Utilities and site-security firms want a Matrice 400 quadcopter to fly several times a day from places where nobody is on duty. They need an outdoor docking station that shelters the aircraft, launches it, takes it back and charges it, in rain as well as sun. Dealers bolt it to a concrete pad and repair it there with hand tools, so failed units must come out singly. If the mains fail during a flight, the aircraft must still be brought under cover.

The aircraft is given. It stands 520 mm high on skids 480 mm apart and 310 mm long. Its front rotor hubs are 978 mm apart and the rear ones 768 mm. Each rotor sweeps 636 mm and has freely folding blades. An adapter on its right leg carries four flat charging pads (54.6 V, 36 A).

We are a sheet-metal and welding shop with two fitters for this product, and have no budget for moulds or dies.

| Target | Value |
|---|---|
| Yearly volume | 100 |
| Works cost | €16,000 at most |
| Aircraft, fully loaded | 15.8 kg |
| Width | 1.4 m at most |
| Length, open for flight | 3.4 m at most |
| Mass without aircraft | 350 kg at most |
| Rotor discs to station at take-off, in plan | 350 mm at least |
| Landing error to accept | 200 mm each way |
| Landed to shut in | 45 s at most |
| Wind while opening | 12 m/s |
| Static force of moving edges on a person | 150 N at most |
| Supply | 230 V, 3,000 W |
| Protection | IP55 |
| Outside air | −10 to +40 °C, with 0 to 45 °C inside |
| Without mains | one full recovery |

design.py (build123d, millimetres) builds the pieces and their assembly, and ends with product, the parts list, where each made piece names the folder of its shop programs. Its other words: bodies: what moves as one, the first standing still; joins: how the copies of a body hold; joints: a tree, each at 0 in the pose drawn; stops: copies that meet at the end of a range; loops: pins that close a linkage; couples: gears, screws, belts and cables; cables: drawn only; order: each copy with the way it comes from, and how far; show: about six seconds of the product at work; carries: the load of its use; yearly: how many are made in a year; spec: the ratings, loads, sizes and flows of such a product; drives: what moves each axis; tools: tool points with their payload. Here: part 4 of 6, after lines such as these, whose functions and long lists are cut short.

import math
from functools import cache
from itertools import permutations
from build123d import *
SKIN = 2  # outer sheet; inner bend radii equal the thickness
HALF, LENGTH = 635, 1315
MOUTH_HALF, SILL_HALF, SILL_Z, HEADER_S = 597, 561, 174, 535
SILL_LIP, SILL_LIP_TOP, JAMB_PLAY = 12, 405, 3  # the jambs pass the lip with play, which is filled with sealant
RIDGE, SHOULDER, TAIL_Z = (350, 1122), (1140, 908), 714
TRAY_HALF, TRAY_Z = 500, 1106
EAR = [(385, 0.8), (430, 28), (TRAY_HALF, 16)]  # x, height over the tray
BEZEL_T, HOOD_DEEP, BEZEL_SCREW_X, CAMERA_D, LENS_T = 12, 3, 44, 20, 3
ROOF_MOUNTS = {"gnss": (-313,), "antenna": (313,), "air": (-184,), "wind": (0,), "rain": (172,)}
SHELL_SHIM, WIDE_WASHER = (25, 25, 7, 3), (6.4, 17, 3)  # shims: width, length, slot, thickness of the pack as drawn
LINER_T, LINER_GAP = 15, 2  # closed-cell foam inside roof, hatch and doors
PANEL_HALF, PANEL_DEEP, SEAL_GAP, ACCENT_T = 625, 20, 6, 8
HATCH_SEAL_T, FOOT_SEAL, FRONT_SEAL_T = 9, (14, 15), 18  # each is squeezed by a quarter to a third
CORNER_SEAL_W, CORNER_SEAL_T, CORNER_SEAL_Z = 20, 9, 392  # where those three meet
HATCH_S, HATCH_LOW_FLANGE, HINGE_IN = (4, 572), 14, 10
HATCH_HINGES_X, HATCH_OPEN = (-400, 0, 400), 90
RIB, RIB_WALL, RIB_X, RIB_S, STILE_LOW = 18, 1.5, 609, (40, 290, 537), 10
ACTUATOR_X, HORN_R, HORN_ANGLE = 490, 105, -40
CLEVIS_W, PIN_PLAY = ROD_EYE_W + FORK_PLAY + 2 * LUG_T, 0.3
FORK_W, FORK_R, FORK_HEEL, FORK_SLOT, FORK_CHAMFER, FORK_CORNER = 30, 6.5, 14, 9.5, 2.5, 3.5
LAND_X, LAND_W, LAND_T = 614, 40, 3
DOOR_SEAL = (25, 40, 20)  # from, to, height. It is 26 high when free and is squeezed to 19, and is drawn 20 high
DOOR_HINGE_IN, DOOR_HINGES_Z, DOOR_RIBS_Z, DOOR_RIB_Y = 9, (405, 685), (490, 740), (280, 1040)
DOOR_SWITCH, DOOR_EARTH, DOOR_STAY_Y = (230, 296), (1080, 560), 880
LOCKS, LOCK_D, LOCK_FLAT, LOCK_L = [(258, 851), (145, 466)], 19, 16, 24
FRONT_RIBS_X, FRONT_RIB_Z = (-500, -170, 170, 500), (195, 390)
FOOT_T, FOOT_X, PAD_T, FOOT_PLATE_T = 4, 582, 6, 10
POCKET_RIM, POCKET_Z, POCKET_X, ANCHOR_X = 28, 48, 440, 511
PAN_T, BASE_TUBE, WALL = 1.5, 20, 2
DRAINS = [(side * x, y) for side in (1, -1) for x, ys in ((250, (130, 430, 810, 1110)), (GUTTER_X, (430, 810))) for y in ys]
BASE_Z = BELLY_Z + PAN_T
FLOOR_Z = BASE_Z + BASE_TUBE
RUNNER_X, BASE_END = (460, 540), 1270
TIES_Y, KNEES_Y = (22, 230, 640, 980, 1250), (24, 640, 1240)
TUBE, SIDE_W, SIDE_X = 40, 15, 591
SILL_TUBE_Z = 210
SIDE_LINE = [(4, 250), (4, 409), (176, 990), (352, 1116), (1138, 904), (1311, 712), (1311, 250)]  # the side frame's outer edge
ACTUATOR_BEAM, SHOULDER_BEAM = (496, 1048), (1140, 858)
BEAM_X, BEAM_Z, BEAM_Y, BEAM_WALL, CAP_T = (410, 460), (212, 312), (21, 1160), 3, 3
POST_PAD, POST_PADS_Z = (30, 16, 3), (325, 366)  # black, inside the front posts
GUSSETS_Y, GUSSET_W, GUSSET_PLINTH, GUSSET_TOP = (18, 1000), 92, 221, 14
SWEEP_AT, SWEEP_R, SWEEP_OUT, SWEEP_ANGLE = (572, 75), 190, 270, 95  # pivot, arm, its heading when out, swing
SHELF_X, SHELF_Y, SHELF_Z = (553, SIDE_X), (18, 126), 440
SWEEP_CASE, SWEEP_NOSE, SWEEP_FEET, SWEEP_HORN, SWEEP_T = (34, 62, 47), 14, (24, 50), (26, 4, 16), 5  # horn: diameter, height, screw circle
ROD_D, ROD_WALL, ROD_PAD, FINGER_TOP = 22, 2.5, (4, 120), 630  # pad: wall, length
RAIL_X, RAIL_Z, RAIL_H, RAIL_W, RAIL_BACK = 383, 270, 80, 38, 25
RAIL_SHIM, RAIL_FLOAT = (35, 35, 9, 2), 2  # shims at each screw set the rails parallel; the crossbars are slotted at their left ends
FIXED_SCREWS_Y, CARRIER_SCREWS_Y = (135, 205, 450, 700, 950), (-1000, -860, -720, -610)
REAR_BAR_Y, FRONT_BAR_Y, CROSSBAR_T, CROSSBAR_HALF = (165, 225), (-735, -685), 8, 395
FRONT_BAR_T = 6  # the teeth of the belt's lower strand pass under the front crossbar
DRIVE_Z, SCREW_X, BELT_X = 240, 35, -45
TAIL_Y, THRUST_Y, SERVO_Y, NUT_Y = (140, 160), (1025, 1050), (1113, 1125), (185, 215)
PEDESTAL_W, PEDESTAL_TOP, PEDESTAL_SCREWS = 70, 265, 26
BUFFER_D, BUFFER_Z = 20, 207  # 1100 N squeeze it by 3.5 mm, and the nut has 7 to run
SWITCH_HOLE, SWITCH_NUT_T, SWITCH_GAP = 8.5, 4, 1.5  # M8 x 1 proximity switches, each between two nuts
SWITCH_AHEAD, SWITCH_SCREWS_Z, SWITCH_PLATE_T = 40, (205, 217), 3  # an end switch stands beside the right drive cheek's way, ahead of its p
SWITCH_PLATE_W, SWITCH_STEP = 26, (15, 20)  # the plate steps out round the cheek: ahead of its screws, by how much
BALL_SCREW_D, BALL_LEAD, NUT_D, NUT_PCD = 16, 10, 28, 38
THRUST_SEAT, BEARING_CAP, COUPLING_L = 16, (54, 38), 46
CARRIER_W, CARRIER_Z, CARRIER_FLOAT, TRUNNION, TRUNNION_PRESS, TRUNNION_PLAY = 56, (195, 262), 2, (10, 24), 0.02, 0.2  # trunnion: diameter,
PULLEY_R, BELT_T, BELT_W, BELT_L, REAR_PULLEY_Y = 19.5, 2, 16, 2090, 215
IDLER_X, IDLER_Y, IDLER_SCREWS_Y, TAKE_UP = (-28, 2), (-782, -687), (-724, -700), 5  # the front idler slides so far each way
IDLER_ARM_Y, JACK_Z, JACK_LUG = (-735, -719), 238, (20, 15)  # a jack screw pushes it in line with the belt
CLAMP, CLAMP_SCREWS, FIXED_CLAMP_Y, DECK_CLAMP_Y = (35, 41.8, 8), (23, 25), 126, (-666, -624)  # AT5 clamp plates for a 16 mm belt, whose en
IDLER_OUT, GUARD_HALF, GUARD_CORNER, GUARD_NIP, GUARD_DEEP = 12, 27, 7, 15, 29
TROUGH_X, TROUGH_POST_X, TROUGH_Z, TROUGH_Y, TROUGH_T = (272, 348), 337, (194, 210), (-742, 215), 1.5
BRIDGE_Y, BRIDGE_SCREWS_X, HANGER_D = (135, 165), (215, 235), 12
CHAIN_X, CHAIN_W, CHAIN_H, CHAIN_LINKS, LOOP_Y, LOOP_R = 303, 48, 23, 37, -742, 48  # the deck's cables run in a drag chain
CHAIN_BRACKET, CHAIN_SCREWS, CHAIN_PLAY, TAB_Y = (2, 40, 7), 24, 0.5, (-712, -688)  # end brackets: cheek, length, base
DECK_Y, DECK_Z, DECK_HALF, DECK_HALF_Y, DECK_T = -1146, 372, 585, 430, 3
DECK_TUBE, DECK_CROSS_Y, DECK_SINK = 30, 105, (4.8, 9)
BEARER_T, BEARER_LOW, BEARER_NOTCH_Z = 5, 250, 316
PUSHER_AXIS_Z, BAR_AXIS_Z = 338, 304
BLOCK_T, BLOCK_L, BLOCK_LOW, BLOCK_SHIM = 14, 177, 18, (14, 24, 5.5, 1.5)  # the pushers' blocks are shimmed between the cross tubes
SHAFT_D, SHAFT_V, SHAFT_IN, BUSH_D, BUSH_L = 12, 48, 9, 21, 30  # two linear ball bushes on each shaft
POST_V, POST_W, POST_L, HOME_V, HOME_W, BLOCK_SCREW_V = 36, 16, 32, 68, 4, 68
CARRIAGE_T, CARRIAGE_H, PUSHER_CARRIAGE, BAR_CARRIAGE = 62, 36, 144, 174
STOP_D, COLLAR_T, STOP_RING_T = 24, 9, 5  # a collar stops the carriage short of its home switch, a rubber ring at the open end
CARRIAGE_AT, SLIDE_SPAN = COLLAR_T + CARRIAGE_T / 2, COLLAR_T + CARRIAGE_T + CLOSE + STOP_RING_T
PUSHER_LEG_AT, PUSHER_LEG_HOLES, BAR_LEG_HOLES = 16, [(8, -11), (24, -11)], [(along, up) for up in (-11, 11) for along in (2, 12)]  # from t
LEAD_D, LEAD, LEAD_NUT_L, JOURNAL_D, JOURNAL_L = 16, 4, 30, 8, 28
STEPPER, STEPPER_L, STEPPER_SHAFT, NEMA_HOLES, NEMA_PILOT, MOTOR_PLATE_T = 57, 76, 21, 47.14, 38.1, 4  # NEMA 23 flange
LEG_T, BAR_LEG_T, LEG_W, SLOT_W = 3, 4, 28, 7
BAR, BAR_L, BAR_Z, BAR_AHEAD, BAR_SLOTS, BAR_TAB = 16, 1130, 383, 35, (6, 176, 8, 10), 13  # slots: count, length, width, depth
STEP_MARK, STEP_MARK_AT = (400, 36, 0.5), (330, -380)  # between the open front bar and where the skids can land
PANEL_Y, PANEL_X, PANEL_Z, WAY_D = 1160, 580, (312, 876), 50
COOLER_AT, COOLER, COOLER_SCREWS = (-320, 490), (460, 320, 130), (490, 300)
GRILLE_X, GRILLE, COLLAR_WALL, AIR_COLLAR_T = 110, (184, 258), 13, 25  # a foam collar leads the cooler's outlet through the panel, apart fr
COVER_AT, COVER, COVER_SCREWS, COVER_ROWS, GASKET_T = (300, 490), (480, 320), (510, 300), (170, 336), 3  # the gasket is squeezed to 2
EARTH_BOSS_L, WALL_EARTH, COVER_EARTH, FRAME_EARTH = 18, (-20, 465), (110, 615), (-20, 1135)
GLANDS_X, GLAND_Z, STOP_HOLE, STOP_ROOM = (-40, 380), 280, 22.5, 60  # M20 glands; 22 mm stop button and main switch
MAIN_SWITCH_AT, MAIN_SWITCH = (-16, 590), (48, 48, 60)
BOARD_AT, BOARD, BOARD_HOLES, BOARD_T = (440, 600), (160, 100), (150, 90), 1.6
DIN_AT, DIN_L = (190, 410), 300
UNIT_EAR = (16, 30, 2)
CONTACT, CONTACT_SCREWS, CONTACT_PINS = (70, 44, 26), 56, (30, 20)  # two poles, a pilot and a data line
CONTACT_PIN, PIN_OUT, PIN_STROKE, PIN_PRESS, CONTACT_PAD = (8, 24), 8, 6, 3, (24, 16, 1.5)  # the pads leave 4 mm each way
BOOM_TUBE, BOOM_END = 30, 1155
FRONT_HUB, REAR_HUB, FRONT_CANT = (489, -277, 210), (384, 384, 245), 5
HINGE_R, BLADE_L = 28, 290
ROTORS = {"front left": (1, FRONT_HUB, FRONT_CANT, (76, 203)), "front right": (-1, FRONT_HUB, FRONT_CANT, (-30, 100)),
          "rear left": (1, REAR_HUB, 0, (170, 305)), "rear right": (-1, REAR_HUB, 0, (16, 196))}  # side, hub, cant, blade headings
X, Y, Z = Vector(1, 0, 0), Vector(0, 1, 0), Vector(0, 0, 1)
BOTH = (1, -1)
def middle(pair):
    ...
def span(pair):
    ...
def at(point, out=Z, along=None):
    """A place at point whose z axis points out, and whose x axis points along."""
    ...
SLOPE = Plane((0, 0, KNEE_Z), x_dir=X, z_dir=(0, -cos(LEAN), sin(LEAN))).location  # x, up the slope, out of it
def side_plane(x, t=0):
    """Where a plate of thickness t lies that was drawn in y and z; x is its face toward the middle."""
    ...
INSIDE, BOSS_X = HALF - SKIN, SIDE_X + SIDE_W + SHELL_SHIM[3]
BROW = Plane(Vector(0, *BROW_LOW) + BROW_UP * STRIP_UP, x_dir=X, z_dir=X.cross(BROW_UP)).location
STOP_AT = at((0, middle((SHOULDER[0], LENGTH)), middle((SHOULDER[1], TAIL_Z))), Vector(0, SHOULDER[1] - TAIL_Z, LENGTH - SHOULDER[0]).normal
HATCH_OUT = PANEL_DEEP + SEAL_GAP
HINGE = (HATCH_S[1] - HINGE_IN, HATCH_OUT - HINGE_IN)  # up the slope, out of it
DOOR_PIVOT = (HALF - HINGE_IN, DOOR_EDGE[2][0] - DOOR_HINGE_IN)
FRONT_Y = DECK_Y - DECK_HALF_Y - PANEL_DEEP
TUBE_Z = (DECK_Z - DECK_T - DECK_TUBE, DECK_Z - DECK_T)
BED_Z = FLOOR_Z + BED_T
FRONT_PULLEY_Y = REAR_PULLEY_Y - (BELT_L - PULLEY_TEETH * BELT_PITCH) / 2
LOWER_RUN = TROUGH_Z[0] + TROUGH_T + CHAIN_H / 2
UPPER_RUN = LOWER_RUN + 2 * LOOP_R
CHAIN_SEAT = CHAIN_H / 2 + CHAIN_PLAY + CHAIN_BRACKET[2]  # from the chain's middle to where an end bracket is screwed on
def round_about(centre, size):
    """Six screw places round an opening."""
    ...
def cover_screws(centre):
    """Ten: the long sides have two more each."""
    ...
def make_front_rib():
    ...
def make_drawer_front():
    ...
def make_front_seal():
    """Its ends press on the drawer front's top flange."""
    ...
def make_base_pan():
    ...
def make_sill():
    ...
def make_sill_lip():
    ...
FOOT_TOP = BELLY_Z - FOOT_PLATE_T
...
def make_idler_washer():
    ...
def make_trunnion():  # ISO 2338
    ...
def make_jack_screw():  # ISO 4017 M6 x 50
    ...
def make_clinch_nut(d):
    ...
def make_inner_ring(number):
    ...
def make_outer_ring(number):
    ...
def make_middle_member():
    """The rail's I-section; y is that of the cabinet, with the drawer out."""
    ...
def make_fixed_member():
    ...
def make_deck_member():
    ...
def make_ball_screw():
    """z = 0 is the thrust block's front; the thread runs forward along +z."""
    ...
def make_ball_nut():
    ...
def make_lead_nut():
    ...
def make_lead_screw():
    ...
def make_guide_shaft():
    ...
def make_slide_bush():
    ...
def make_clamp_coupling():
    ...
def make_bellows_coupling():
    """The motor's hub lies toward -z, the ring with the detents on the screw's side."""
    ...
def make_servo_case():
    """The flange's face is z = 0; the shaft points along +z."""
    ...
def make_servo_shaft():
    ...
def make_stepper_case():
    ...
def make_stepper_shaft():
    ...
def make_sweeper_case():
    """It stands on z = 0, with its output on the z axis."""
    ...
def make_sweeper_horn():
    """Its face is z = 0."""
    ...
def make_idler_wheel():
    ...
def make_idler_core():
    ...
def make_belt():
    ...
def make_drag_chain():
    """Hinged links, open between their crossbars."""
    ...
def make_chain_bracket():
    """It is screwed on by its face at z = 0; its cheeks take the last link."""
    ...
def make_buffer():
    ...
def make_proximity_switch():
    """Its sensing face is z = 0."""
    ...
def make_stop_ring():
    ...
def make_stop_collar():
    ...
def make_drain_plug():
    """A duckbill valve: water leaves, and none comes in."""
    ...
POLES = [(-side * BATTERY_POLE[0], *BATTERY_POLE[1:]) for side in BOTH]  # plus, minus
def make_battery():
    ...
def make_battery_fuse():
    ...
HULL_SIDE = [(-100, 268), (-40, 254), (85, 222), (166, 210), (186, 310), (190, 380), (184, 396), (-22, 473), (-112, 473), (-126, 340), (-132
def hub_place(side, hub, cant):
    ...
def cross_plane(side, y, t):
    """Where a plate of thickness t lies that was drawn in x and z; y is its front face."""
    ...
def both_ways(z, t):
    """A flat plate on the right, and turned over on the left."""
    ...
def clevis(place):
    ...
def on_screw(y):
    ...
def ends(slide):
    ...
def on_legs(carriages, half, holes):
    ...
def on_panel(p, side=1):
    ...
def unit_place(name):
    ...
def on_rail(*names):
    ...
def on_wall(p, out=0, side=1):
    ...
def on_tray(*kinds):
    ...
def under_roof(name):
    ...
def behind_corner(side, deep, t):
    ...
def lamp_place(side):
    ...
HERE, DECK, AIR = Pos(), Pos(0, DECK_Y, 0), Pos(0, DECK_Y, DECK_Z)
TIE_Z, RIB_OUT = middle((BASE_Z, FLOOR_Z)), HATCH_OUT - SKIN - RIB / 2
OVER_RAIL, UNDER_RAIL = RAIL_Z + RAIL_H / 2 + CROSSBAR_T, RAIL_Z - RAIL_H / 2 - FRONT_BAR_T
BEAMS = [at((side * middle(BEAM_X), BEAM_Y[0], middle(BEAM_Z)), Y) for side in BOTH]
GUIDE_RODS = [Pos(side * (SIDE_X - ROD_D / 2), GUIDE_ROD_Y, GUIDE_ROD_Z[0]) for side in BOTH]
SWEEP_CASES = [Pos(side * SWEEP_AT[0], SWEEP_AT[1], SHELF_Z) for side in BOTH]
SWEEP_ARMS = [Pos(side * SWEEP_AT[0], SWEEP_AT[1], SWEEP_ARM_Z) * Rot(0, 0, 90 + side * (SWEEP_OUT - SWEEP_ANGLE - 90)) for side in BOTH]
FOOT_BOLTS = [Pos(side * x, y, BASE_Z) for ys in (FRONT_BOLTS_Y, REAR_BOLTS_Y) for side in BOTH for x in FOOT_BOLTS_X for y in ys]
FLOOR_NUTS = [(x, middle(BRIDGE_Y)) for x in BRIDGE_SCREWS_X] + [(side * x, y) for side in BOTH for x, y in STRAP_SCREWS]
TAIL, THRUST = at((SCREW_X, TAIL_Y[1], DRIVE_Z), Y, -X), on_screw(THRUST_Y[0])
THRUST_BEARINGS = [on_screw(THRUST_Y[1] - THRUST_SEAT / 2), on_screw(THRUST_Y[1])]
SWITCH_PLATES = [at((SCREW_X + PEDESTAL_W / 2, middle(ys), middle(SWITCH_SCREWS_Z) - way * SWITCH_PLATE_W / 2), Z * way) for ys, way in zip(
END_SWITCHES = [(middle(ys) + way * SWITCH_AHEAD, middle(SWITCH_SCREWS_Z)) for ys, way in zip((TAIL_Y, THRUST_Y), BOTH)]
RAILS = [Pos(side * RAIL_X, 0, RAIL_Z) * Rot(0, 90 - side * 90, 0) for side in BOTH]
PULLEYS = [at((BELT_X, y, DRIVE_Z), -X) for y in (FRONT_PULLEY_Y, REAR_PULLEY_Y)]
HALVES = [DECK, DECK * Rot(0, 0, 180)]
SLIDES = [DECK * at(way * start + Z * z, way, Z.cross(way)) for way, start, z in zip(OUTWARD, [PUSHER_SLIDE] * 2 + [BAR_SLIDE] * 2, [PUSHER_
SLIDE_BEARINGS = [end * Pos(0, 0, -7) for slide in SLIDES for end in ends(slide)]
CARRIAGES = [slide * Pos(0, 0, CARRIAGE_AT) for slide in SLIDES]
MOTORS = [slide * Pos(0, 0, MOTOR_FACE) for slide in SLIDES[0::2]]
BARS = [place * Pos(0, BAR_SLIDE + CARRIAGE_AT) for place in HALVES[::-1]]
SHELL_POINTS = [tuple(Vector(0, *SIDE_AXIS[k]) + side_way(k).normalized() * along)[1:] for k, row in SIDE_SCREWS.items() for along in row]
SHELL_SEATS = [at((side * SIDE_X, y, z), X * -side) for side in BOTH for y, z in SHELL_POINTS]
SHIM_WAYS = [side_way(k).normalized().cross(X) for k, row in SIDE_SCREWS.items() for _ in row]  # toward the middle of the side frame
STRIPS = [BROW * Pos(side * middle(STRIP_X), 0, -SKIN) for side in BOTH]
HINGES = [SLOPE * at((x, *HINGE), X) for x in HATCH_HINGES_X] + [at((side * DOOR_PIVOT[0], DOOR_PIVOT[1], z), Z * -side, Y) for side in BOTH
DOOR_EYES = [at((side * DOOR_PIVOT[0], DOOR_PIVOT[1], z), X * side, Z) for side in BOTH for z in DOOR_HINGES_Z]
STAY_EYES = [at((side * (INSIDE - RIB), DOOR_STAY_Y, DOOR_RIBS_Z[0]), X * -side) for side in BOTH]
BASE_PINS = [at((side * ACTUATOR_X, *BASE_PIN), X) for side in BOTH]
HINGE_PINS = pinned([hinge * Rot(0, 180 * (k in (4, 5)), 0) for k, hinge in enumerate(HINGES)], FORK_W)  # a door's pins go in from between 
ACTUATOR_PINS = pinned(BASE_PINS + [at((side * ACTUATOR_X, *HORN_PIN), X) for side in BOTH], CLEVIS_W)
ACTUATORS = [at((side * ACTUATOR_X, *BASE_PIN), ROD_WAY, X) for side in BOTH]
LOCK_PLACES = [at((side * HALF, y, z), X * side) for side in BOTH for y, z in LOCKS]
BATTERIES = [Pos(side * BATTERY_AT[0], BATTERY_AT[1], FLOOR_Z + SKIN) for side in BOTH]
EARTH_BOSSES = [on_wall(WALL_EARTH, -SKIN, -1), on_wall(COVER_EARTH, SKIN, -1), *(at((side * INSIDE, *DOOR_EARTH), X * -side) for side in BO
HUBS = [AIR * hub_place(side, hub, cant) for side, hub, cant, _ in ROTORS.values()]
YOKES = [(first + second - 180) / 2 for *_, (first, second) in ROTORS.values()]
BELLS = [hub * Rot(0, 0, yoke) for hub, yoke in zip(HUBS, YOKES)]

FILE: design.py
BLADES = [[bell * Pos(side * HINGE_R, 0) * Rot(0, 0, heading - yoke) for side, heading in zip(BOTH, rotor[3])] for bell, yoke, rotor in zip(BELLS, YOKES, ROTORS.values())]

PLACES = {
    # Base and frame
    "Base pan": [HERE],
    "Drain plug": [Pos(x, y, BASE_Z) for x, y in DRAINS],
    "Sill": [cross_plane(1, 0, SKIN)],
    "Sill lip": [cross_plane(1, -SILL_LIP, SILL_LIP + SIDE_LINE[0][0])],
    "Runner": [at((side * middle(RUNNER_X), SKIN, TIE_Z), Y) for side in BOTH],
    "Base tie": [at((-RUNNER_X[0], y, TIE_Z), X) for y in TIES_Y],
    "Knee plate": [cross_plane(side, y, FOOT_T) for side in BOTH for y in KNEES_Y],
    "Side sill": [at((side * (SIDE_X + SIDE_W / 2), SIDE_LINE[0][0], SILL_TUBE_Z + TUBE / 2), Y, Z) for side in BOTH],
    "Front post": [side_place(0, side) for side in BOTH],
    "Sloping post": [side_place(1, side) for side in BOTH],
    "Front rafter": [side_place(2, side) for side in BOTH],
    "Long rafter": [side_place(3, side) for side in BOTH],
    "Rear rafter": [side_place(4, side) for side in BOTH],
    "Rear post": [side_place(5, side) for side in BOTH],
    "Header tube": [SLOPE * at((-SIDE_X, HEADER_S + TUBE / 2, -SKIN - TUBE / 2), X)],
    "Actuator beam": [at((-SIDE_X, *ACTUATOR_BEAM), X)],
    "Shoulder beam": [at((-SIDE_X, *SHOULDER_BEAM), X)],
    "Panel beam": [at((-BEAM_X[1], SHOULDER_BEAM[0], BEAM_Z[1] + TUBE / 2), X)],
    "Boom post": [Pos(BOOM_AT.X, BOOM_END - BOOM_TUBE / 2, BEAM_Z[1] + TUBE)],
    "Contact boom": [at(BOOM_AT, Y)],
    "Boom plate": [CONTACT_SEAT * Pos(0, 0, -FOOT_T)],
    "Actuator lug": [lug for place in BASE_PINS for lug in clevis(place)],
    "Guide rod": GUIDE_RODS,
    "Rod pad": GUIDE_RODS + [arm * Pos(SWEEP_R, 0, FINGER_TOP - ROD_PAD[1] - SWEEP_ARM_Z) for arm in SWEEP_ARMS],
    "Sweeper shelf": both_ways(SHELF_Z - FOOT_T, FOOT_T),
    "Sweeper case": SWEEP_CASES,
    "Sweeper horn": SWEEP_ARMS,
    "Sweeper arm": SWEEP_ARMS,
    "Sweeper finger": [arm * Pos(SWEEP_R, 0, SWEEP_T) for arm in SWEEP_ARMS],
    "Shelf screw": [case * at((x, y, -FOOT_T), -Z) for case in SWEEP_CASES for x, y in SWEEP_FOOT_HOLES],
    "Horn screw": [arm * Pos(x, y, SWEEP_T) for arm in SWEEP_ARMS for x, y in SWEEP_HORN_HOLES],
    "Rail beam": BEAMS,
    "Beam plug": BEAMS,

    "Beam sleeve": [at((side * BEAM_X[0], y, RAIL_Z), X * side) for side in BOTH for y in FIXED_SCREWS_Y],
    "Post sleeve": [at((side * (SIDE_X + SIDE_W), y, z), X * -side) for side in BOTH for y, z in SHELL_POINTS],
    "Header sleeve": [SLOPE * at((x, HINGE[0], -SKIN), -Z) for x in HATCH_HINGES_X],
    "Beam cap": [place * Pos(0, 0, -CAP_T) for place in BEAMS],
    "Cap screw": [place * at((x, y, -CAP_T), -Z) for place in BEAMS for x, y in CAP_HOLES],
    "Gusset cheek": [cross_plane(side, y + k * (GUSSET_W - FOOT_T), FOOT_T) for side in BOTH for y in GUSSETS_Y for k in (0, 1)],
    "Gusset cover": [cross_plane(side, y + FOOT_T, GUSSET_W - 2 * FOOT_T) for side in BOTH for y in GUSSETS_Y],
    "Post pad": [at((side * SIDE_X, SIDE_AXIS[0][0], z), X * -side) for side in BOTH for z in POST_PADS_Z],
    # Feet
    "Front right foot": [HERE],
    "Front left foot": [HERE],
    "Front foot face": [side_plane(side * (FOOT_X - FOOT_T), FOOT_T) for side in BOTH],
    "Front foot pocket": [side_plane(side * POCKET_X, FOOT_X - POCKET_X) for side in BOTH],
    "Front foot plate": both_ways(FOOT_TOP, FOOT_PLATE_T),
    "Front foot pad": both_ways(0, PAD_T),
    "Rear right foot": [HERE],
    "Rear left foot": [HERE],
    "Rear foot face": [side_plane(side * (FOOT_X - FOOT_T), FOOT_T) for side in BOTH],
    "Rear foot pocket": [side_plane(side * POCKET_X, FOOT_X - POCKET_X) for side in BOTH],
    "Rear foot plate": both_ways(FOOT_TOP, FOOT_PLATE_T),
    "Rear foot pad": both_ways(0, PAD_T),
    "Foot washer": FOOT_BOLTS,
    "Foot bolt": [place * Pos(0, 0, 2) for place in FOOT_BOLTS],
    # Floor and drawer drive
    "Floor sheet": both_ways(FLOOR_Z, SKIN),
    "Floor rivet nut": [Pos(side * x, y, FLOOR_Z) for side in BOTH for x, y in FLOOR_SCREWS],
    "Floor screw": [Pos(side * x, y, FLOOR_Z + SKIN) for side in BOTH for x, y in FLOOR_SCREWS],
    "Floor nut": [at((x, y, FLOOR_Z), -Z) for x, y in FLOOR_NUTS],
    "Drive bed": [Pos(0, 0, FLOOR_Z)],
    "Bed rivet nut": [Pos(x, y, FLOOR_Z) for x, y in BED_SCREWS],
    "Bed screw": [Pos(x, y, BED_Z) for x, y in BED_SCREWS],
    "Tail block": [TAIL],
    "Thrust block": [THRUST],
    "Servo plate": [on_screw(SERVO_Y[0])],
    "Pedestal screw": [at((x, y, FLOOR_Z), -Z) for x, y in PEDESTAL_HOLES[:4]],
    "Servo plate screw": [at((x, y, FLOOR_Z), -Z) for x, y in PEDESTAL_HOLES[4:]],
    "Tail inner ring": [TAIL * Pos(0, 0, -10)],
    "Tail outer ring": [TAIL * Pos(0, 0, -10)],
    "Thrust shim": [on_screw(THRUST_Y[1] - THRUST_SEAT)],
    "Thrust inner ring": THRUST_BEARINGS,
    "Thrust outer ring": THRUST_BEARINGS,
    "Bearing cap": [on_screw(THRUST_Y[1] + CAP_T)],
    "Bearing cap screw": [on_screw(THRUST_Y[1] + CAP_T) * at((x, y, 0), -Z) for x, y in BEARING_CAP_HOLES],
    "Ball screw": [THRUST],
    "Ball nut": [on_screw(NUT_Y[1])],
    "Bearing nut": [on_screw(THRUST_Y[1] + 6)],
    "Bellows coupling": [on_screw(THRUST_Y[1] + 12 + COUPLING_L / 2)],
    "Servo case": [on_screw(SERVO_Y[1])],
    "Servo shaft": [on_screw(SERVO_Y[1])],
    "Servo screw": [on_screw(SERVO_Y[1]) * at((x, y, -8), -Z) for x, y in SERVO_HOLES],
    "Buffer": [place * Pos(0, BUFFER_Z - DRIVE_Z) for place in (TAIL, THRUST)],
    "End switch": [at((SCREW_X + CARRIER_W / 2 + CARRIER_FLOAT + CROSSBAR_T + SWITCH_GAP, y, z), -X) for y, z in END_SWITCHES],
    "End switch nut": [at((SCREW_X + PEDESTAL_W / 2 + SWITCH_STEP[1] + x, y, z), X) for y, z in END_SWITCHES for x in (-SWITCH_NUT_T, SWITCH_PLATE_T)],
    "Switch plate": SWITCH_PLATES,
    "Switch plate screw": [at((SCREW_X + PEDESTAL_W / 2 + SWITCH_PLATE_T, middle(ys), z), X) for ys in (TAIL_Y, THRUST_Y) for z in SWITCH_SCREWS_Z],
    "Belt anchor": [Pos(BELT_X, FIXED_CLAMP_Y, BED_Z)],
    "Belt clamp": [Pos(BELT_X, FIXED_CLAMP_Y, STRAND_Z[0] + BELT_T), *(Pos(BELT_X, y, STRAND_Z[1] - BELT_T - CLAMP[2]) for y in DECK_CLAMP_Y)],
    "Anchor screw": [Pos(BELT_X + x, FIXED_CLAMP_Y + y, STRAND_Z[0] + BELT_T + CLAMP[2]) for x, y in CLAMP_HOLES],
    "Cable bridge": [cross_plane(1, BRIDGE_Y[0], span(BRIDGE_Y))],
    "Floor fitting screw": [Pos(x, y, FLOOR_Z + 2 * SKIN) for x, y in FLOOR_NUTS],
    # Rails and middle stage
    "Fixed member": RAILS,
    "Middle member": RAILS,
    "Deck member": RAILS,
    "Rail screw": [at((side * BEAM_X[1], y, RAIL_Z), X * side) for side in BOTH for y in FIXED_SCREWS_Y],
    "Rail shim": [at((side * (RAIL_X + RAIL_BACK), y, RAIL_Z), X * side, Y * side) for side in BOTH for y in FIXED_SCREWS_Y]
    + [at((side * (BEARER_X + BEARER_T), y, RAIL_Z), X * side, Y * side) for side in BOTH for y in CARRIER_SCREWS_Y],
    "Rear crossbar": [Pos(0, 0, RAIL_Z + RAIL_H / 2)],
    "Front crossbar": [Pos(0, 0, UNDER_RAIL)],
    "Rear crossbar screw": [Pos(x, y, OVER_RAIL) for x, y in crossbar_screws(REAR_BAR_Y)],
    "Front crossbar screw": [at((x, y, UNDER_RAIL), -Z) for x, y in crossbar_screws(FRONT_BAR_Y)],
    "Nut carrier": [on_screw(NUT_Y[0])],
    "Trunnion": [at((SCREW_X + side * (CARRIER_W - TRUNNION[1]) / 2, middle(NUT_Y), DRIVE_Z), X * side) for side in BOTH],
    "Drive cheek": [Plane.YZ.offset(SCREW_X + side * (CARRIER_W / 2 + CARRIER_FLOAT + CROSSBAR_T / 2) - CROSSBAR_T / 2).location for side in BOTH],
    "Idler cheek": [Plane.YZ.offset(IDLER_X[0]).location],
    "Ball nut screw": [on_screw(NUT_Y[1]) * at((x, y, -10), -Z) for x, y in NUT_HOLES],
    "Idler block": [Pos(0, 0, RAIL_Z - RAIL_H / 2)],
    "Idler washer": [Pos(middle(IDLER_X), y, 2 * DRIVE_Z - RAIL_Z + RAIL_H / 2) for y in IDLER_SCREWS_Y],
    "Idler screw": [Pos(middle(IDLER_X), y, 2 * DRIVE_Z - RAIL_Z + RAIL_H / 2 + 1.6) for y in IDLER_SCREWS_Y],
    "Jack lug": [at((BELT_X, FRONT_BAR_Y[1], RAIL_Z - RAIL_H / 2), -Y)],
    "Jack screw": [at((BELT_X, IDLER_ARM_Y[1] + 50, JACK_Z), Y)],
    "Jack nut": [at((BELT_X, FRONT_BAR_Y[1], JACK_Z), Y)],
    "Idler wheel": PULLEYS,
    "Idler core": PULLEYS,
    "Idler guard": [place * Pos(0, 0, IDLER_OUT) * Rot(0, 0, 180 * k) for k, place in enumerate(PULLEYS)],
    "Axle screw": [place * Pos(0, 0, IDLER_OUT + SKIN) for place in PULLEYS],
    "Belt": [at((BELT_X, (REAR_PULLEY_Y + FRONT_PULLEY_Y) / 2, DRIVE_Z), X)],
    "Cable trough": [HERE],
    "Short hanger": [Pos(TROUGH_POST_X, middle(FRONT_BAR_Y), TROUGH_Z[0] + TROUGH_T)],
    "Long hanger": [Pos(TROUGH_POST_X, middle(REAR_BAR_Y), TROUGH_Z[0] + TROUGH_T)],
    "Hanger screw": [Pos(TROUGH_POST_X, middle(FRONT_BAR_Y), UNDER_RAIL + FRONT_BAR_T), Pos(TROUGH_POST_X, middle(REAR_BAR_Y), OVER_RAIL)],
    "Drag chain": [Pos(CHAIN_X, 0, 0)],
    "Chain bracket": [Pos(CHAIN_X, middle(BRIDGE_Y), LOWER_RUN + CHAIN_SEAT), at((CHAIN_X, middle(TAB_Y), UPPER_RUN - CHAIN_SEAT), -Z)],
    "Chain screw": [Pos(x, middle(BRIDGE_Y), LOWER_RUN + CHAIN_SEAT + SKIN) for x in CHAIN_HOLES_X] + [at((x, middle(TAB_Y), UPPER_RUN - CHAIN_SEAT - FOOT_T), -Z) for x in CHAIN_HOLES_X],
    # Deck
    "Deck front tube": [DECK * at((-DECK_HALF, -END_TUBE_Y, middle(TUBE_Z)), X)],
    "Deck rear tube": [DECK * at((-DECK_HALF, END_TUBE_Y, middle(TUBE_Z)), X)],
    "Deck cross tube": [place * at((DECK_TUBE - DECK_HALF, DECK_CROSS_Y, middle(TUBE_Z)), X) for place in HALVES],
    "Deck side tube": [DECK * at((side * SIDE_TUBE_X, DECK_TUBE - DECK_HALF_Y, middle(TUBE_Z)), Y, -X) for side in BOTH],
    "Deck tube plug": [DECK * at((side * DECK_HALF, end * END_TUBE_Y, middle(TUBE_Z)), X * -side) for end in (-1, 1) for side in BOTH],
    "Block tab": [place * Pos(0, 0, TUBE_Z[0]) for place in HALVES],
    "Deck bearer": [DECK * side_plane(side * BEARER_X, BEARER_T) for side in BOTH],
    "Cable tab": [Pos(0, 0, UPPER_RUN - CHAIN_SEAT - FOOT_T)],
    "Bearer screw": [at((side * BEARER_X, y, RAIL_Z), X * -side) for side in BOTH for y in CARRIER_SCREWS_Y],
    "Deck plate": [DECK * Pos(0, 0, TUBE_Z[1])],
    "Deck rivet nut": [DECK * Pos(x, y, TUBE_Z[1]) for x, y in DECK_SCREWS],
    "Deck screw": [DECK * Pos(x, y, DECK_Z) for x, y in DECK_SCREWS],
    "No-step mark": [AIR * Pos(side * STEP_MARK_AT[0], STEP_MARK_AT[1]) for side in BOTH],
    "Belt bracket": [HERE],
    "Clamp screw": [at((*hole, STRAND_Z[1] - BELT_T - CLAMP[2]), -Z) for hole in DECK_CLAMP_HOLES],
    "Drawer front": [Pos(0, FRONT_Y, 0)],
    "Front rib": [Pos(x, FRONT_Y + SKIN + RIB / 2, FRONT_RIB_Z[0]) for x in FRONT_RIBS_X],
    "Front rivet nut": [at((x, DECK_Y - DECK_HALF_Y, middle(TUBE_Z)), Y) for x in FRONT_RIBS_X],
    "Front screw": [at((x, DECK_Y - DECK_HALF_Y + WALL, middle(TUBE_Z)), Y) for x in FRONT_RIBS_X],
    "Front seal": [cross_plane(1, FRONT_Y + SKIN, FRONT_SEAL_T)],
    # Centring slides: right and left pusher, front and rear bar
    "Pusher block": [end for slide in SLIDES[:2] for end in ends(slide)],
    "Bar block": [end for slide in SLIDES[2:] for end in ends(slide)],
    "Block shim": [DECK * at((side * x, k * BLOCK_L / 2, middle(TUBE_Z)), Y * k, X * -k) for side in BOTH for x in PUSHER_BLOCKS_X for k in BOTH],
    "Pusher block screw": [DECK * at((side * x, k * (DECK_CROSS_Y - DECK_TUBE / 2 + WALL), middle(TUBE_Z)), Y * k) for side in BOTH for x in PUSHER_BLOCKS_X for k in BOTH],
    "Bar block screw": [DECK * Pos(k * BLOCK_SCREW_V, side * y, TUBE_Z[0] + t) for side in (-1, 1) for y, t in zip(BAR_BLOCKS_Y, (FOOT_T, WALL)) for k in BOTH],
    "Slide inner ring": SLIDE_BEARINGS,
    "Slide outer ring": SLIDE_BEARINGS,
    "Guide shaft": [slide * Pos(side * SHAFT_V, 0, 0.2 - SHAFT_IN) for slide in SLIDES for side in BOTH],
    "Slide bush": [place * at((side * SHAFT_V, 0, end * CARRIAGE_T / 2), Z * end) for place in CARRIAGES for end in BOTH for side in BOTH],
    "Right-hand screw": SLIDES[0::2],
    "Right-hand nut": [place * Pos(0, 0, -CARRIAGE_T / 2) for place in CARRIAGES[0::2]],
    "Left-hand screw": SLIDES[1::2],
    "Left-hand nut": [place * Pos(0, 0, -CARRIAGE_T / 2) for place in CARRIAGES[1::2]],
    "Lead nut screw": [place * at((side * NUT_PCD / 2, 0, -CARRIAGE_T / 2 - 5), -Z) for place in CARRIAGES for side in BOTH],
    "Pusher carriage": CARRIAGES[:2],
    "Bar carriage": CARRIAGES[2:],
    "Stepper case": MOTORS,
    "Stepper shaft": MOTORS,
    "Motor plate": MOTORS,
    "Stepper screw": [place * Pos(x, y, MOTOR_PLATE_T) for place in MOTORS for x, y in NEMA_PATTERN],
    "Motor post": [place * Pos(side * POST_V, POST_W, MOTOR_PLATE_T) for place in MOTORS for side in BOTH],
    "Post screw": [place * at((side * POST_V, POST_W, 0), -Z) for place in MOTORS for side in BOTH],
    "Clamp coupling": [*(slide * Pos(0, 0, -JOURNAL_L - 0.5) for slide in SLIDES), DECK * at((LINK_ENDS[0] + 0.5, 0, PUSHER_AXIS_Z), X)],
    "Link shaft": [DECK * at((LINK_ENDS[1], 0, PUSHER_AXIS_Z), X)],
    "Home switch": [slide * Pos(HOME_V, HOME_W, COLLAR_T - SWITCH_GAP) for slide in SLIDES[1::2]],
    "Home switch nut": [slide * Pos(HOME_V, HOME_W, z) * Rot(0, 0, 30) for slide in SLIDES[1::2] for z in (0, -BLOCK_T - SWITCH_NUT_T)],
    "Pusher": HALVES,
    "Pusher leg": [place * cross_plane(1, y, LEG_T) for place in HALVES for y in (PUSHER_CARRIAGE / 2, -PUSHER_CARRIAGE / 2 - LEG_T)],
    "Pusher leg screw": on_legs(CARRIAGES[:2], PUSHER_CARRIAGE / 2 + LEG_T, PUSHER_LEG_HOLES),
    "Stop ring": [slide * Pos(side * SHAFT_V, 0, SLIDE_SPAN - STOP_RING_T) for slide in SLIDES for side in BOTH],
    "Stop collar": [slide * Pos(side * SHAFT_V, 0) for slide in SLIDES for side in BOTH],
    "Long bar": [place * Pos(0, BAR_AHEAD, BAR_Z) for place in BARS],
    "Bar leg": [place * Pos(x, 0) for place in BARS for x in BAR_LEGS_X],
    "Bar tab": [place * Pos(x, 0, BAR_Z - BAR_LEG_T) for place in BARS for x in BAR_LEGS_X],
    "Bar leg screw": on_legs(CARRIAGES[2:], BAR_CARRIAGE / 2 + BAR_LEG_T, BAR_LEG_HOLES),
    "Bar screw": [place * Pos(x + BAR_TAB, BAR_AHEAD, BAR_Z + BAR - BAR_SLOTS[3]) for place in BARS for x in BAR_LEGS_X],
    # Electrical bay
    "Battery": BATTERIES,
    "Battery fuse": [BATTERIES[0] * Pos(POLES[0])],
    "Battery strap": BATTERIES,
    "Charging contact": [CONTACT_SEAT],
    "Contact pin": [CONTACT_SEAT * Pos(x, y, CONTACT[2] + PIN_OUT) for x, y in PIN_PATTERN],
    "Contact screw": [CONTACT_SEAT * at((side * CONTACT_SCREWS / 2, 0, -FOOT_T), -Z) for side in BOTH],
    "Electrical panel": [cross_plane(1, PANEL_Y, SKIN)],
    "Air collar": [on_panel((COOLER_AT[0] + GRILLE_X, COOLER_AT[1]))],
    "Grommet": [on_panel(p) for p in PANEL_WAYS],
    "Panel nut": [on_panel(p, -1) for p in DIN_SCREWS] + [on_panel(p) for p in EAR_SCREWS],
    "Earth stud": [on_panel(EARTH_STUD, -1)],
    "Earth nut": [on_panel(EARTH_STUD)],
    "Panel rivet nut": [at((x, PANEL_Y, z), Y) for x, z in PANEL_SCREWS],
    "Panel screw": [on_panel(p) for p in PANEL_SCREWS],
    "Earth rivet nut": [Pos(*FRAME_EARTH, BEAM_Z[1] + TUBE)],
    "Frame earth screw": [Pos(*FRAME_EARTH, BEAM_Z[1] + TUBE)],
    "Servo supply": [unit_place("servo supply")],
    "Backup supply": [unit_place("backup supply")],
    "Servo drive": [unit_place("servo drive")],
    "Stepper drive": [unit_place("pusher drive"), unit_place("bar drive")],
    "Charger": [unit_place("charger")],
    "Router": [unit_place("router")],
    "RTK base": [unit_place("rtk")],
    "Extinguisher": [unit_place("extinguisher")],
    "Unit screw": [on_panel(p, -side) for p, side in UNIT_SCREWS],
    "Ear screw": [on_panel(p, -1) * Pos(0, 0, UNIT_EAR[2]) for p in EAR_SCREWS],
    "DIN rail": [on_panel(DIN_AT)],
    "DIN screw": [on_panel(p) * Pos(0, 0, 1) for p in DIN_SCREWS],
    "Main breaker": on_rail("breaker"),
    "Surge protector": on_rail("surge"),
    "Safety relay": on_rail("safety"),
    "Contactor": on_rail("drives", "charge"),
    "Terminal row": on_rail("mains", "24 V"),
    "Controller board": [on_panel(BOARD_AT) * Pos(0, 0, 8 - SKIN)],
    "Standoff": [on_panel(BOARD_AT) * Pos(x, y, -SKIN) for x, y in BOARD_POSTS],
    "Board screw": [on_panel(BOARD_AT) * Pos(x, y, 8 - SKIN + BOARD_T) for x, y in BOARD_POSTS],
    # Shell
    "Right side": [HERE],
    "Left side": [HERE],
    "Roof": [HERE],
    "Brow": [HERE],
    "Corner facet": [behind_corner(side, 0, SKIN) for side in BOTH],
    "Header strip": [SLOPE * Pos(0, 0, -SKIN)],
    "Instrument tray": [Pos(0, 0, TRAY_Z - SKIN)],
    "Tray end": [side_plane(side * TRAY_HALF, SKIN) for side in BOTH],
    "Rear wall": [cross_plane(1, LENGTH - SKIN, SKIN)],
    "Front reveal": [side_plane(side * LAND_X, INSIDE - LAND_X) for side in BOTH],
    "Rear reveal": [side_plane(side * LAND_X, INSIDE - LAND_X) for side in BOTH],
    "Door land": [side_plane(side * (LAND_X - LAND_T), LAND_T) for side in BOTH],
    "Shell boss": [at((side * BOSS_X, y, z), X * side) for side in BOTH for y, z in SHELL_POINTS],
    "Shell shim": [at((side * (SIDE_X + SIDE_W), y, z), X * side, way.cross(X * side)) for side in BOTH for (y, z), way in zip(SHELL_POINTS, SHIM_WAYS)],
    "Wide washer": SHELL_SEATS + [SLOPE * at((x, HINGE[0], -SKIN - TUBE), -Z) for x in HATCH_HINGES_X],
    "Shell screw": [place * Pos(0, 0, WIDE_WASHER[2]) for place in SHELL_SEATS],
    "Earth boss": EARTH_BOSSES,
    "Earth screw": [place * Pos(0, 0, EARTH_BOSS_L) for place in EARTH_BOSSES],
    "Seam sealant": [HERE],
    "Jamb sealant": [cross_plane(side, 0, SKIN) for side in BOTH],
    "Front liner": [under_roof("front")],
    "Roof liner": [under_roof("long")],
    "Tail liner": [under_roof("tail")],
    "Right ear": [Pos(EAR[1][0], RIDGE[0], TRAY_Z)],
    "Left ear": [Pos(-EAR[1][0], RIDGE[0], TRAY_Z)],
    "Strip lens": [place * Pos(0, 0, -LENS_T) for place in STRIPS],
    "Light strip": [place * Pos(0, 0, -LENS_T) for place in STRIPS],
    "Corner lens": [behind_corner(side, SKIN, LENS_T) for side in BOTH],
    "Corner lamp": [behind_corner(side, SKIN + LENS_T, 6) * Pos(-4, -24, 6) for side in BOTH],
    "Camera bezel": [BROW],
    "Bezel screw": [BROW * at((side * BEZEL_SCREW_X, 0, -SKIN), -Z) for side in BOTH],
    "Camera": [BROW],
    "Antenna": on_tray("antenna"),
    "GNSS antenna": on_tray("gnss"),
    "Air sensor": on_tray("air"),
    "Rain sensor": on_tray("rain"),
    "Rain dome": on_tray("rain"),
    "Wind body": on_tray("wind"),
    "Wind cups": on_tray("wind"),
    "Stud nut": [place * at((0, 0, -SKIN), -Z) for place in on_tray(*ROOF_MOUNTS)],
    "Stop button": [STOP_AT],
    "Stop contacts": [STOP_AT],
    "Main switch": [on_wall(MAIN_SWITCH_AT)],
    "Main contacts": [on_wall(MAIN_SWITCH_AT)],
    "Wall nut": [on_wall(p, -SKIN, -1) for p in round_about(COOLER_AT, COOLER_SCREWS) + cover_screws(COVER_AT)],
    "Cooler": [on_wall(COOLER_AT)],
    "Cover gasket": [on_wall(COVER_AT)],
    "Service cover": [on_wall(COVER_AT, SKIN)],
    "Wall screw": [on_wall(p, 3) for p in round_about(COOLER_AT, COOLER_SCREWS)] + [on_wall(p, 2 * SKIN) for p in cover_screws(COVER_AT)],
    "Gland": [on_wall((x, GLAND_Z)) for x in GLANDS_X],
    "Gland nut": [on_wall((x, GLAND_Z), -SKIN, -1) for x in GLANDS_X],
    # Hatch and doors
    "Hatch": [SLOPE],
    "Hatch rib": [SLOPE * at((RIB / 2 - RIB_X, s, RIB_OUT), X) for s in RIB_S],
    "Hatch stile": [SLOPE * at((side * RIB_X, STILE_LOW, RIB_OUT), Y) for side in BOTH],
    "Hatch horn": [horn for side in BOTH for horn in clevis(SLOPE * at((side * ACTUATOR_X, *HINGE), X))],
    "Hatch seal": [SLOPE],
    "Foot seal": [SLOPE * Pos(0, 0, HATCH_OUT - 2 * SKIN)],
    "Corner seal": [side_plane(side * MOUTH_HALF, CORNER_SEAL_W) for side in BOTH],
    "Stile plug": [SLOPE * at((side * RIB_X, HATCH_S[0] + SKIN, HATCH_OUT - HATCH_LOW_FLANGE / 2 - SKIN), Y) for side in BOTH],
    "Lower hatch liner": [SLOPE * Pos(0, 0, HATCH_OUT - SKIN - LINER_T)],
    "Upper hatch liner": [SLOPE * Pos(0, 0, HATCH_OUT - SKIN - LINER_T)],
    "Hinge fork": HINGES,
    "Hatch eye": [SLOPE * Pos(x, *HINGE) for x in HATCH_HINGES_X],
    "Door eye": DOOR_EYES,
    "Thin nut": [SLOPE * Pos(x, HINGE[0], 0) for x in HATCH_HINGES_X] + [place * Pos(0, 0, LAND_X - DOOR_PIVOT[0]) for place in DOOR_EYES],
    "Hinge nut": [SLOPE * at((x, HINGE[0], -SKIN - TUBE - WIDE_WASHER[2]), -Z) for x in HATCH_HINGES_X] + [place * at((0, 0, LAND_X - LAND_T - DOOR_PIVOT[0]), -Z) for place in DOOR_EYES],
    "Hinge pin": HINGE_PINS,
    "Actuator pin": ACTUATOR_PINS,
    "Clip": [place * Pos(0, 0, fork + PIN_PLAY + 0.05) * Rot(0, 0, 90) for pins, fork in ((HINGE_PINS, FORK_W), (ACTUATOR_PINS, CLEVIS_W)) for place in pins],
    "Actuator case": ACTUATORS,
    "Actuator rod": ACTUATORS,
    "Right door": [HERE],
    "Left door": [HERE],
    "Door rib": [at((side * (INSIDE - RIB / 2), DOOR_RIB_Y[0], z), Y, X * -side) for side in BOTH for z in DOOR_RIBS_Z],
    "Door liner": [side_plane(side * (INSIDE - LINER_T), LINER_T) for side in BOTH],
    "Stay rivet nut": STAY_EYES,
    "Stay screw": STAY_EYES,
    "Door seal": [side_plane(side * LAND_X, DOOR_SEAL[2]) for side in BOTH],
    "Door accent": [side_plane(side * (HALF - ACCENT_T), ACCENT_T) for side in BOTH],
    "Lock barrel": LOCK_PLACES,
    "Lock plug": LOCK_PLACES,
    "Lock nut": [place * at((0, 0, -SKIN), -Z) for place in LOCK_PLACES],
    "Lock cam": [place * Rot(0, 0, 180) * Pos(0, 0, -LOCK_L) for place in LOCK_PLACES],
    "Cam screw": [place * at((0, 0, -LOCK_L - SKIN), -Z) for place in LOCK_PLACES],
    "Door switch": [at((side * (INSIDE - 2), *DOOR_SWITCH), X * side) for side in BOTH],
    "Switch nut": [at((side * x, *DOOR_SWITCH), X * side) for side in BOTH for x in (LAND_X, LAND_X - LAND_T - SWITCH_NUT_T)],
    # Aircraft
    "Fuselage": [AIR],
    "Flight battery": [AIR],
    "Lidar": [AIR * Pos(0, -72, HULL_SIDE[7][1])],
    "Front left arm": [AIR],
    "Front right arm": [AIR],
    "Rear left arm": [AIR],
    "Rear right arm": [AIR],
    "Arm lamp": [AIR * hub_place(side, FRONT_HUB, FRONT_CANT) * lamp_place(side) for side in BOTH],
    "Motor stator": HUBS,
    "Motor bell": BELLS,

    "Left blade": BLADES[0] + BLADES[3],
    "Right blade": BLADES[1] + BLADES[2],
    "Left leg": [AIR],
    "Right leg": [AIR],
    "Charging pad": [AIR * PADS * Pos(x, y) for x, y in PIN_PATTERN],
    "Gimbal mount": [AIR],
    "Gimbal arm": [AIR],
    "Payload": [AIR],
    "Payload window": [AIR],
}


def placed(name, piece):
    return [place * piece for place in PLACES[name]]


if __name__ == "__main__":
    assembly = Compound(children=[
        *placed("Base pan", make_base_pan()),  # Base pan
        *placed("Drain plug", make_drain_plug()),  # Drain plug
        *placed("Sill", make_sill()),  # Sill
        *placed("Sill lip", make_sill_lip()),  # Sill lip
        *placed("Runner", make_runner()),  # Runner
        *placed("Base tie", make_base_tie()),  # Base tie
        *placed("Knee plate", make_knee_plate()),  # Knee plate
        *placed("Side sill", make_side_sill()),  # Side sill
        *placed("Front post", make_front_post()),  # Front post
        *placed("Sloping post", make_sloping_post()),  # Sloping post
        *placed("Front rafter", make_front_rafter()),  # Front rafter
        *placed("Long rafter", make_long_rafter()),  # Long rafter
        *placed("Rear rafter", make_rear_rafter()),  # Rear rafter
        *placed("Rear post", make_rear_post()),  # Rear post
        *placed("Header tube", make_header_tube()),  # Header tube
        *placed("Actuator beam", make_actuator_beam()),  # Actuator beam
        *placed("Shoulder beam", make_shoulder_beam()),  # Shoulder beam
        *placed("Panel beam", make_panel_beam()),  # Panel beam
        *placed("Boom post", make_boom_post()),  # Boom post
        *placed("Contact boom", make_contact_boom()),  # Contact boom
        *placed("Boom plate", make_boom_plate()),  # Boom plate
        *placed("Actuator lug", make_actuator_lug()),  # Actuator lug
        *placed("Guide rod", make_guide_rod()),  # Guide rod
        *placed("Rod pad", make_rod_pad()),  # Rod pad
        *placed("Sweeper shelf", make_sweeper_shelf()),  # Sweeper shelf
        *placed("Sweeper case", make_sweeper_case()),  # Sweeper case
        *placed("Sweeper horn", make_sweeper_horn()),  # Sweeper horn
        *placed("Sweeper arm", make_sweeper_arm()),  # Sweeper arm
        *placed("Sweeper finger", make_sweeper_finger()),  # Sweeper finger
        *placed("Shelf screw", make_cap_screw(3, 10)),  # Shelf screw
        *placed("Horn screw", make_cap_screw(3, 8)),  # Horn screw
        *placed("Rail beam", make_rail_beam()),  # Rail beam
        *placed("Beam plug", make_beam_plug()),  # Beam plug
        *placed("Beam sleeve", make_beam_sleeve()),  # Beam sleeve
        *placed("Post sleeve", make_post_sleeve()),  # Post sleeve
        *placed("Header sleeve", make_header_sleeve()),  # Header sleeve
        *placed("Beam cap", make_beam_cap()),  # Beam cap
        *placed("Cap screw", make_button_screw(4, 8)),  # Cap screw
        *placed("Gusset cheek", make_gusset_cheek()),  # Gusset cheek
        *placed("Gusset cover", make_gusset_cover()),  # Gusset cover
        *placed("Post pad", make_post_pad()),  # Post pad
        *placed("Front right foot", make_front_right_foot()),  # Front right foot
        *placed("Front left foot", make_front_left_foot()),  # Front left foot
        *placed("Front foot face", make_front_foot_face()),  # Front foot face
        *placed("Front foot pocket", make_front_foot_pocket()),  # Front foot pocket
        *placed("Front foot plate", make_front_foot_plate()),  # Front foot plate
        *placed("Front foot pad", make_front_foot_pad()),  # Front foot pad
        *placed("Rear right foot", make_rear_right_foot()),  # Rear right foot
        *placed("Rear left foot", make_rear_left_foot()),  # Rear left foot
        *placed("Rear foot face", make_rear_foot_face()),  # Rear foot face
        *placed("Rear foot pocket", make_rear_foot_pocket()),  # Rear foot pocket
        *placed("Rear foot plate", make_rear_foot_plate()),  # Rear foot plate
        *placed("Rear foot pad", make_rear_foot_pad()),  # Rear foot pad
        *placed("Foot washer", make_foot_washer()),  # Foot washer
        *placed("Foot bolt", make_cap_screw(10, 16)),  # Foot bolt
        *placed("Floor sheet", make_floor_sheet()),  # Floor sheet
        *placed("Floor rivet nut", make_rivet_nut(4)),  # Floor rivet nut
        *placed("Floor screw", make_button_screw(4, 12)),  # Floor screw
        *placed("Floor nut", make_clinch_nut(4)),  # Floor nut
        *placed("Drive bed", make_drive_bed()),  # Drive bed
        *placed("Bed rivet nut", make_rivet_nut(6)),  # Bed rivet nut
        *placed("Bed screw", make_button_screw(6, 20)),  # Bed screw
        *placed("Tail block", make_tail_block()),  # Tail block
        *placed("Thrust block", make_thrust_block()),  # Thrust block
        *placed("Servo plate", make_servo_plate()),  # Servo plate
        *placed("Pedestal screw", make_cap_screw(6, 16)),  # Pedestal screw
        *placed("Servo plate screw", make_cap_screw(5, 16)),  # Servo plate screw
        *placed("Tail inner ring", make_inner_ring(6000)),  # Tail inner ring
        *placed("Tail outer ring", make_outer_ring(6000)),  # Tail outer ring
        *placed("Thrust shim", make_thrust_shim()),  # Thrust shim
        *placed("Thrust inner ring", make_inner_ring(7001)),  # Thrust inner ring
        *placed("Thrust outer ring", make_outer_ring(7001)),  # Thrust outer ring
        *placed("Bearing cap", make_bearing_cap()),  # Bearing cap
        *placed("Bearing cap screw", make_cap_screw(5, 12)),  # Bearing cap screw
        *placed("Ball screw", make_ball_screw()),  # Ball screw
        *placed("Ball nut", make_ball_nut()),  # Ball nut
        *placed("Bearing nut", make_bearing_nut()),  # Bearing nut
        *placed("Bellows coupling", make_bellows_coupling()),  # Bellows coupling
        *placed("Servo case", make_servo_case()),  # Servo case
        *placed("Servo shaft", make_servo_shaft()),  # Servo shaft
        *placed("Servo screw", make_cap_screw(5, 20)),  # Servo screw
        *placed("Buffer", make_buffer()),  # Buffer
        *placed("End switch", make_proximity_switch()),  # End switch
        *placed("End switch nut", make_switch_nut()),  # End switch nut
        *placed("Switch plate", make_switch_plate()),  # Switch plate
        *placed("Switch plate screw", make_cap_screw(4, 10)),  # Switch plate screw
        *placed("Belt anchor", make_belt_anchor()),  # Belt anchor
        *placed("Belt clamp", make_belt_clamp()),  # Belt clamp
        *placed("Anchor screw", make_cap_screw(5, 55)),  # Anchor screw
        *placed("Cable bridge", make_cable_bridge()),  # Cable bridge
        *placed("Floor fitting screw", make_button_screw(4, 8)),  # Floor fitting screw
        *placed("Fixed member", make_fixed_member()),  # Fixed member
        *placed("Middle member", make_middle_member()),  # Middle member
        *placed("Deck member", make_deck_member()),  # Deck member
        *placed("Rail screw", make_cap_screw(8, 60)),  # Rail screw
        *placed("Rail shim", make_shim(*RAIL_SHIM)),  # Rail shim
        *placed("Rear crossbar", make_rear_crossbar()),  # Rear crossbar
        *placed("Front crossbar", make_front_crossbar()),  # Front crossbar
        *placed("Rear crossbar screw", make_button_screw(6, 16)),  # Rear crossbar screw
        *placed("Front crossbar screw", make_button_screw(6, 16)),  # Front crossbar screw
        *placed("Nut carrier", make_nut_carrier()),  # Nut carrier
        *placed("Trunnion", make_trunnion()),  # Trunnion
        *placed("Drive cheek", make_drive_cheek()),  # Drive cheek
        *placed("Idler cheek", make_idler_cheek()),  # Idler cheek
        *placed("Ball nut screw", make_cap_screw(5, 20)),  # Ball nut screw
        *placed("Idler block", make_idler_block()),  # Idler block
        *placed("Idler washer", make_idler_washer()),  # Idler washer
        *placed("Idler screw", make_cap_screw(6, 30)),  # Idler screw
        *placed("Jack lug", make_jack_lug()),  # Jack lug
        *placed("Jack screw", make_jack_screw()),  # Jack screw
        *placed("Jack nut", make_hinge_nut()),  # Jack nut
        *placed("Idler wheel", make_idler_wheel()),  # Idler wheel
        *placed("Idler core", make_idler_core()),  # Idler core
        *placed("Idler guard", make_idler_guard()),  # Idler guard
        *placed("Axle screw", make_cap_screw(8, 45)),  # Axle screw
        *placed("Belt", make_belt()),  # Belt
        *placed("Cable trough", make_cable_trough()),  # Cable trough
        *placed("Short hanger", make_short_hanger()),  # Short hanger
        *placed("Long hanger", make_long_hanger()),  # Long hanger
        *placed("Hanger screw", make_button_screw(6, 16)),  # Hanger screw
        *placed("Drag chain", make_drag_chain()),  # Drag chain
        *placed("Chain bracket", make_chain_bracket()),  # Chain bracket
        *placed("Chain screw", make_button_screw(4, 8)),  # Chain screw
        *placed("Deck front tube", make_deck_front_tube()),  # Deck front tube
        *placed("Deck rear tube", make_deck_rear_tube()),  # Deck rear tube
        *placed("Deck cross tube", make_deck_cross_tube()),  # Deck cross tube
        *placed("Deck side tube", make_deck_side_tube()),  # Deck side tube
        *placed("Deck tube plug", make_deck_tube_plug()),  # Deck tube plug
        *placed("Block tab", make_block_tab()),  # Block tab
        *placed("Deck bearer", make_deck_bearer()),  # Deck bearer
        *placed("Cable tab", make_cable_tab()),  # Cable tab
        *placed("Bearer screw", make_cap_screw(8, 16)),  # Bearer screw
        *placed("Deck plate", make_deck_plate()),  # Deck plate
        *placed("Deck rivet nut", make_rivet_nut(4)),  # Deck rivet nut
        *placed("Deck screw", make_sunk_screw(16)),  # Deck screw
        *placed("No-step mark", make_no_step_mark()),  # No-step mark
        *placed("Belt bracket", make_belt_bracket()),  # Belt bracket
        *placed("Clamp screw", make_cap_screw(5, 16)),  # Clamp screw
        *placed("Drawer front", make_drawer_front()),  # Drawer front
        *placed("Front rib", make_front_rib()),  # Front rib
        *placed("Front rivet nut", make_rivet_nut(6)),  # Front rivet nut
        *placed("Front screw", make_cap_screw(6, 16)),  # Front screw
        *placed("Front seal", make_front_seal()),  # Front seal
        *placed("Pusher block", make_pusher_block()),  # Pusher block
        *placed("Bar block", make_bar_block()),  # Bar block
        *placed("Block shim", make_shim(*BLOCK_SHIM)),  # Block shim
        *placed("Pusher block screw", make_cap_screw(5, 12)),  # Pusher block screw
        *placed("Bar block screw", make_cap_screw(5, 12)),  # Bar block screw
        *placed("Slide inner ring", make_inner_ring(608)),  # Slide inner ring
        *placed("Slide outer ring", make_outer_ring(608)),  # Slide outer ring
        *placed("Guide shaft", make_guide_shaft()),  # Guide shaft
        *placed("Slide bush", make_slide_bush()),  # Slide bush
        *placed("Right-hand screw", make_lead_screw()),  # Right-hand screw
        *placed("Right-hand nut", make_lead_nut()),  # Right-hand nut
        *placed("Left-hand screw", make_lead_screw()),  # Left-hand screw
        *placed("Left-hand nut", make_lead_nut()),  # Left-hand nut
        *placed("Lead nut screw", make_button_screw(5, 16)),  # Lead nut screw
        *placed("Pusher carriage", make_pusher_carriage()),  # Pusher carriage
        *placed("Bar carriage", make_bar_carriage()),  # Bar carriage
        *placed("Stepper case", make_stepper_case()),  # Stepper case
        *placed("Stepper shaft", make_stepper_shaft()),  # Stepper shaft
        *placed("Motor plate", make_motor_plate()),  # Motor plate
        *placed("Stepper screw", make_cap_screw(4, 10)),  # Stepper screw
        *placed("Motor post", make_motor_post()),  # Motor post
        *placed("Post screw", make_cap_screw(5, 45)),  # Post screw
        *placed("Clamp coupling", make_clamp_coupling()),  # Clamp coupling
        *placed("Link shaft", make_link_shaft()),  # Link shaft
        *placed("Home switch", make_proximity_switch()),  # Home switch
        *placed("Home switch nut", make_switch_nut()),  # Home switch nut
        *placed("Pusher", make_pusher()),  # Pusher
        *placed("Pusher leg", make_pusher_leg()),  # Pusher leg
        *placed("Pusher leg screw", make_cap_screw(5, 12)),  # Pusher leg screw
        *placed("Stop ring", make_stop_ring()),  # Stop ring
        *placed("Stop collar", make_stop_collar()),  # Stop collar
        *placed("Long bar", make_long_bar()),  # Long bar
        *placed("Bar leg", make_bar_leg()),  # Bar leg
        *placed("Bar tab", make_bar_tab()),  # Bar tab
        *placed("Bar leg screw", make_cap_screw(5, 12)),  # Bar leg screw
        *placed("Bar screw", make_cap_screw(4, 10)),  # Bar screw
        *placed("Battery", make_battery()),  # Battery
        *placed("Battery fuse", make_battery_fuse()),  # Battery fuse
        *placed("Battery strap", make_battery_strap()),  # Battery strap
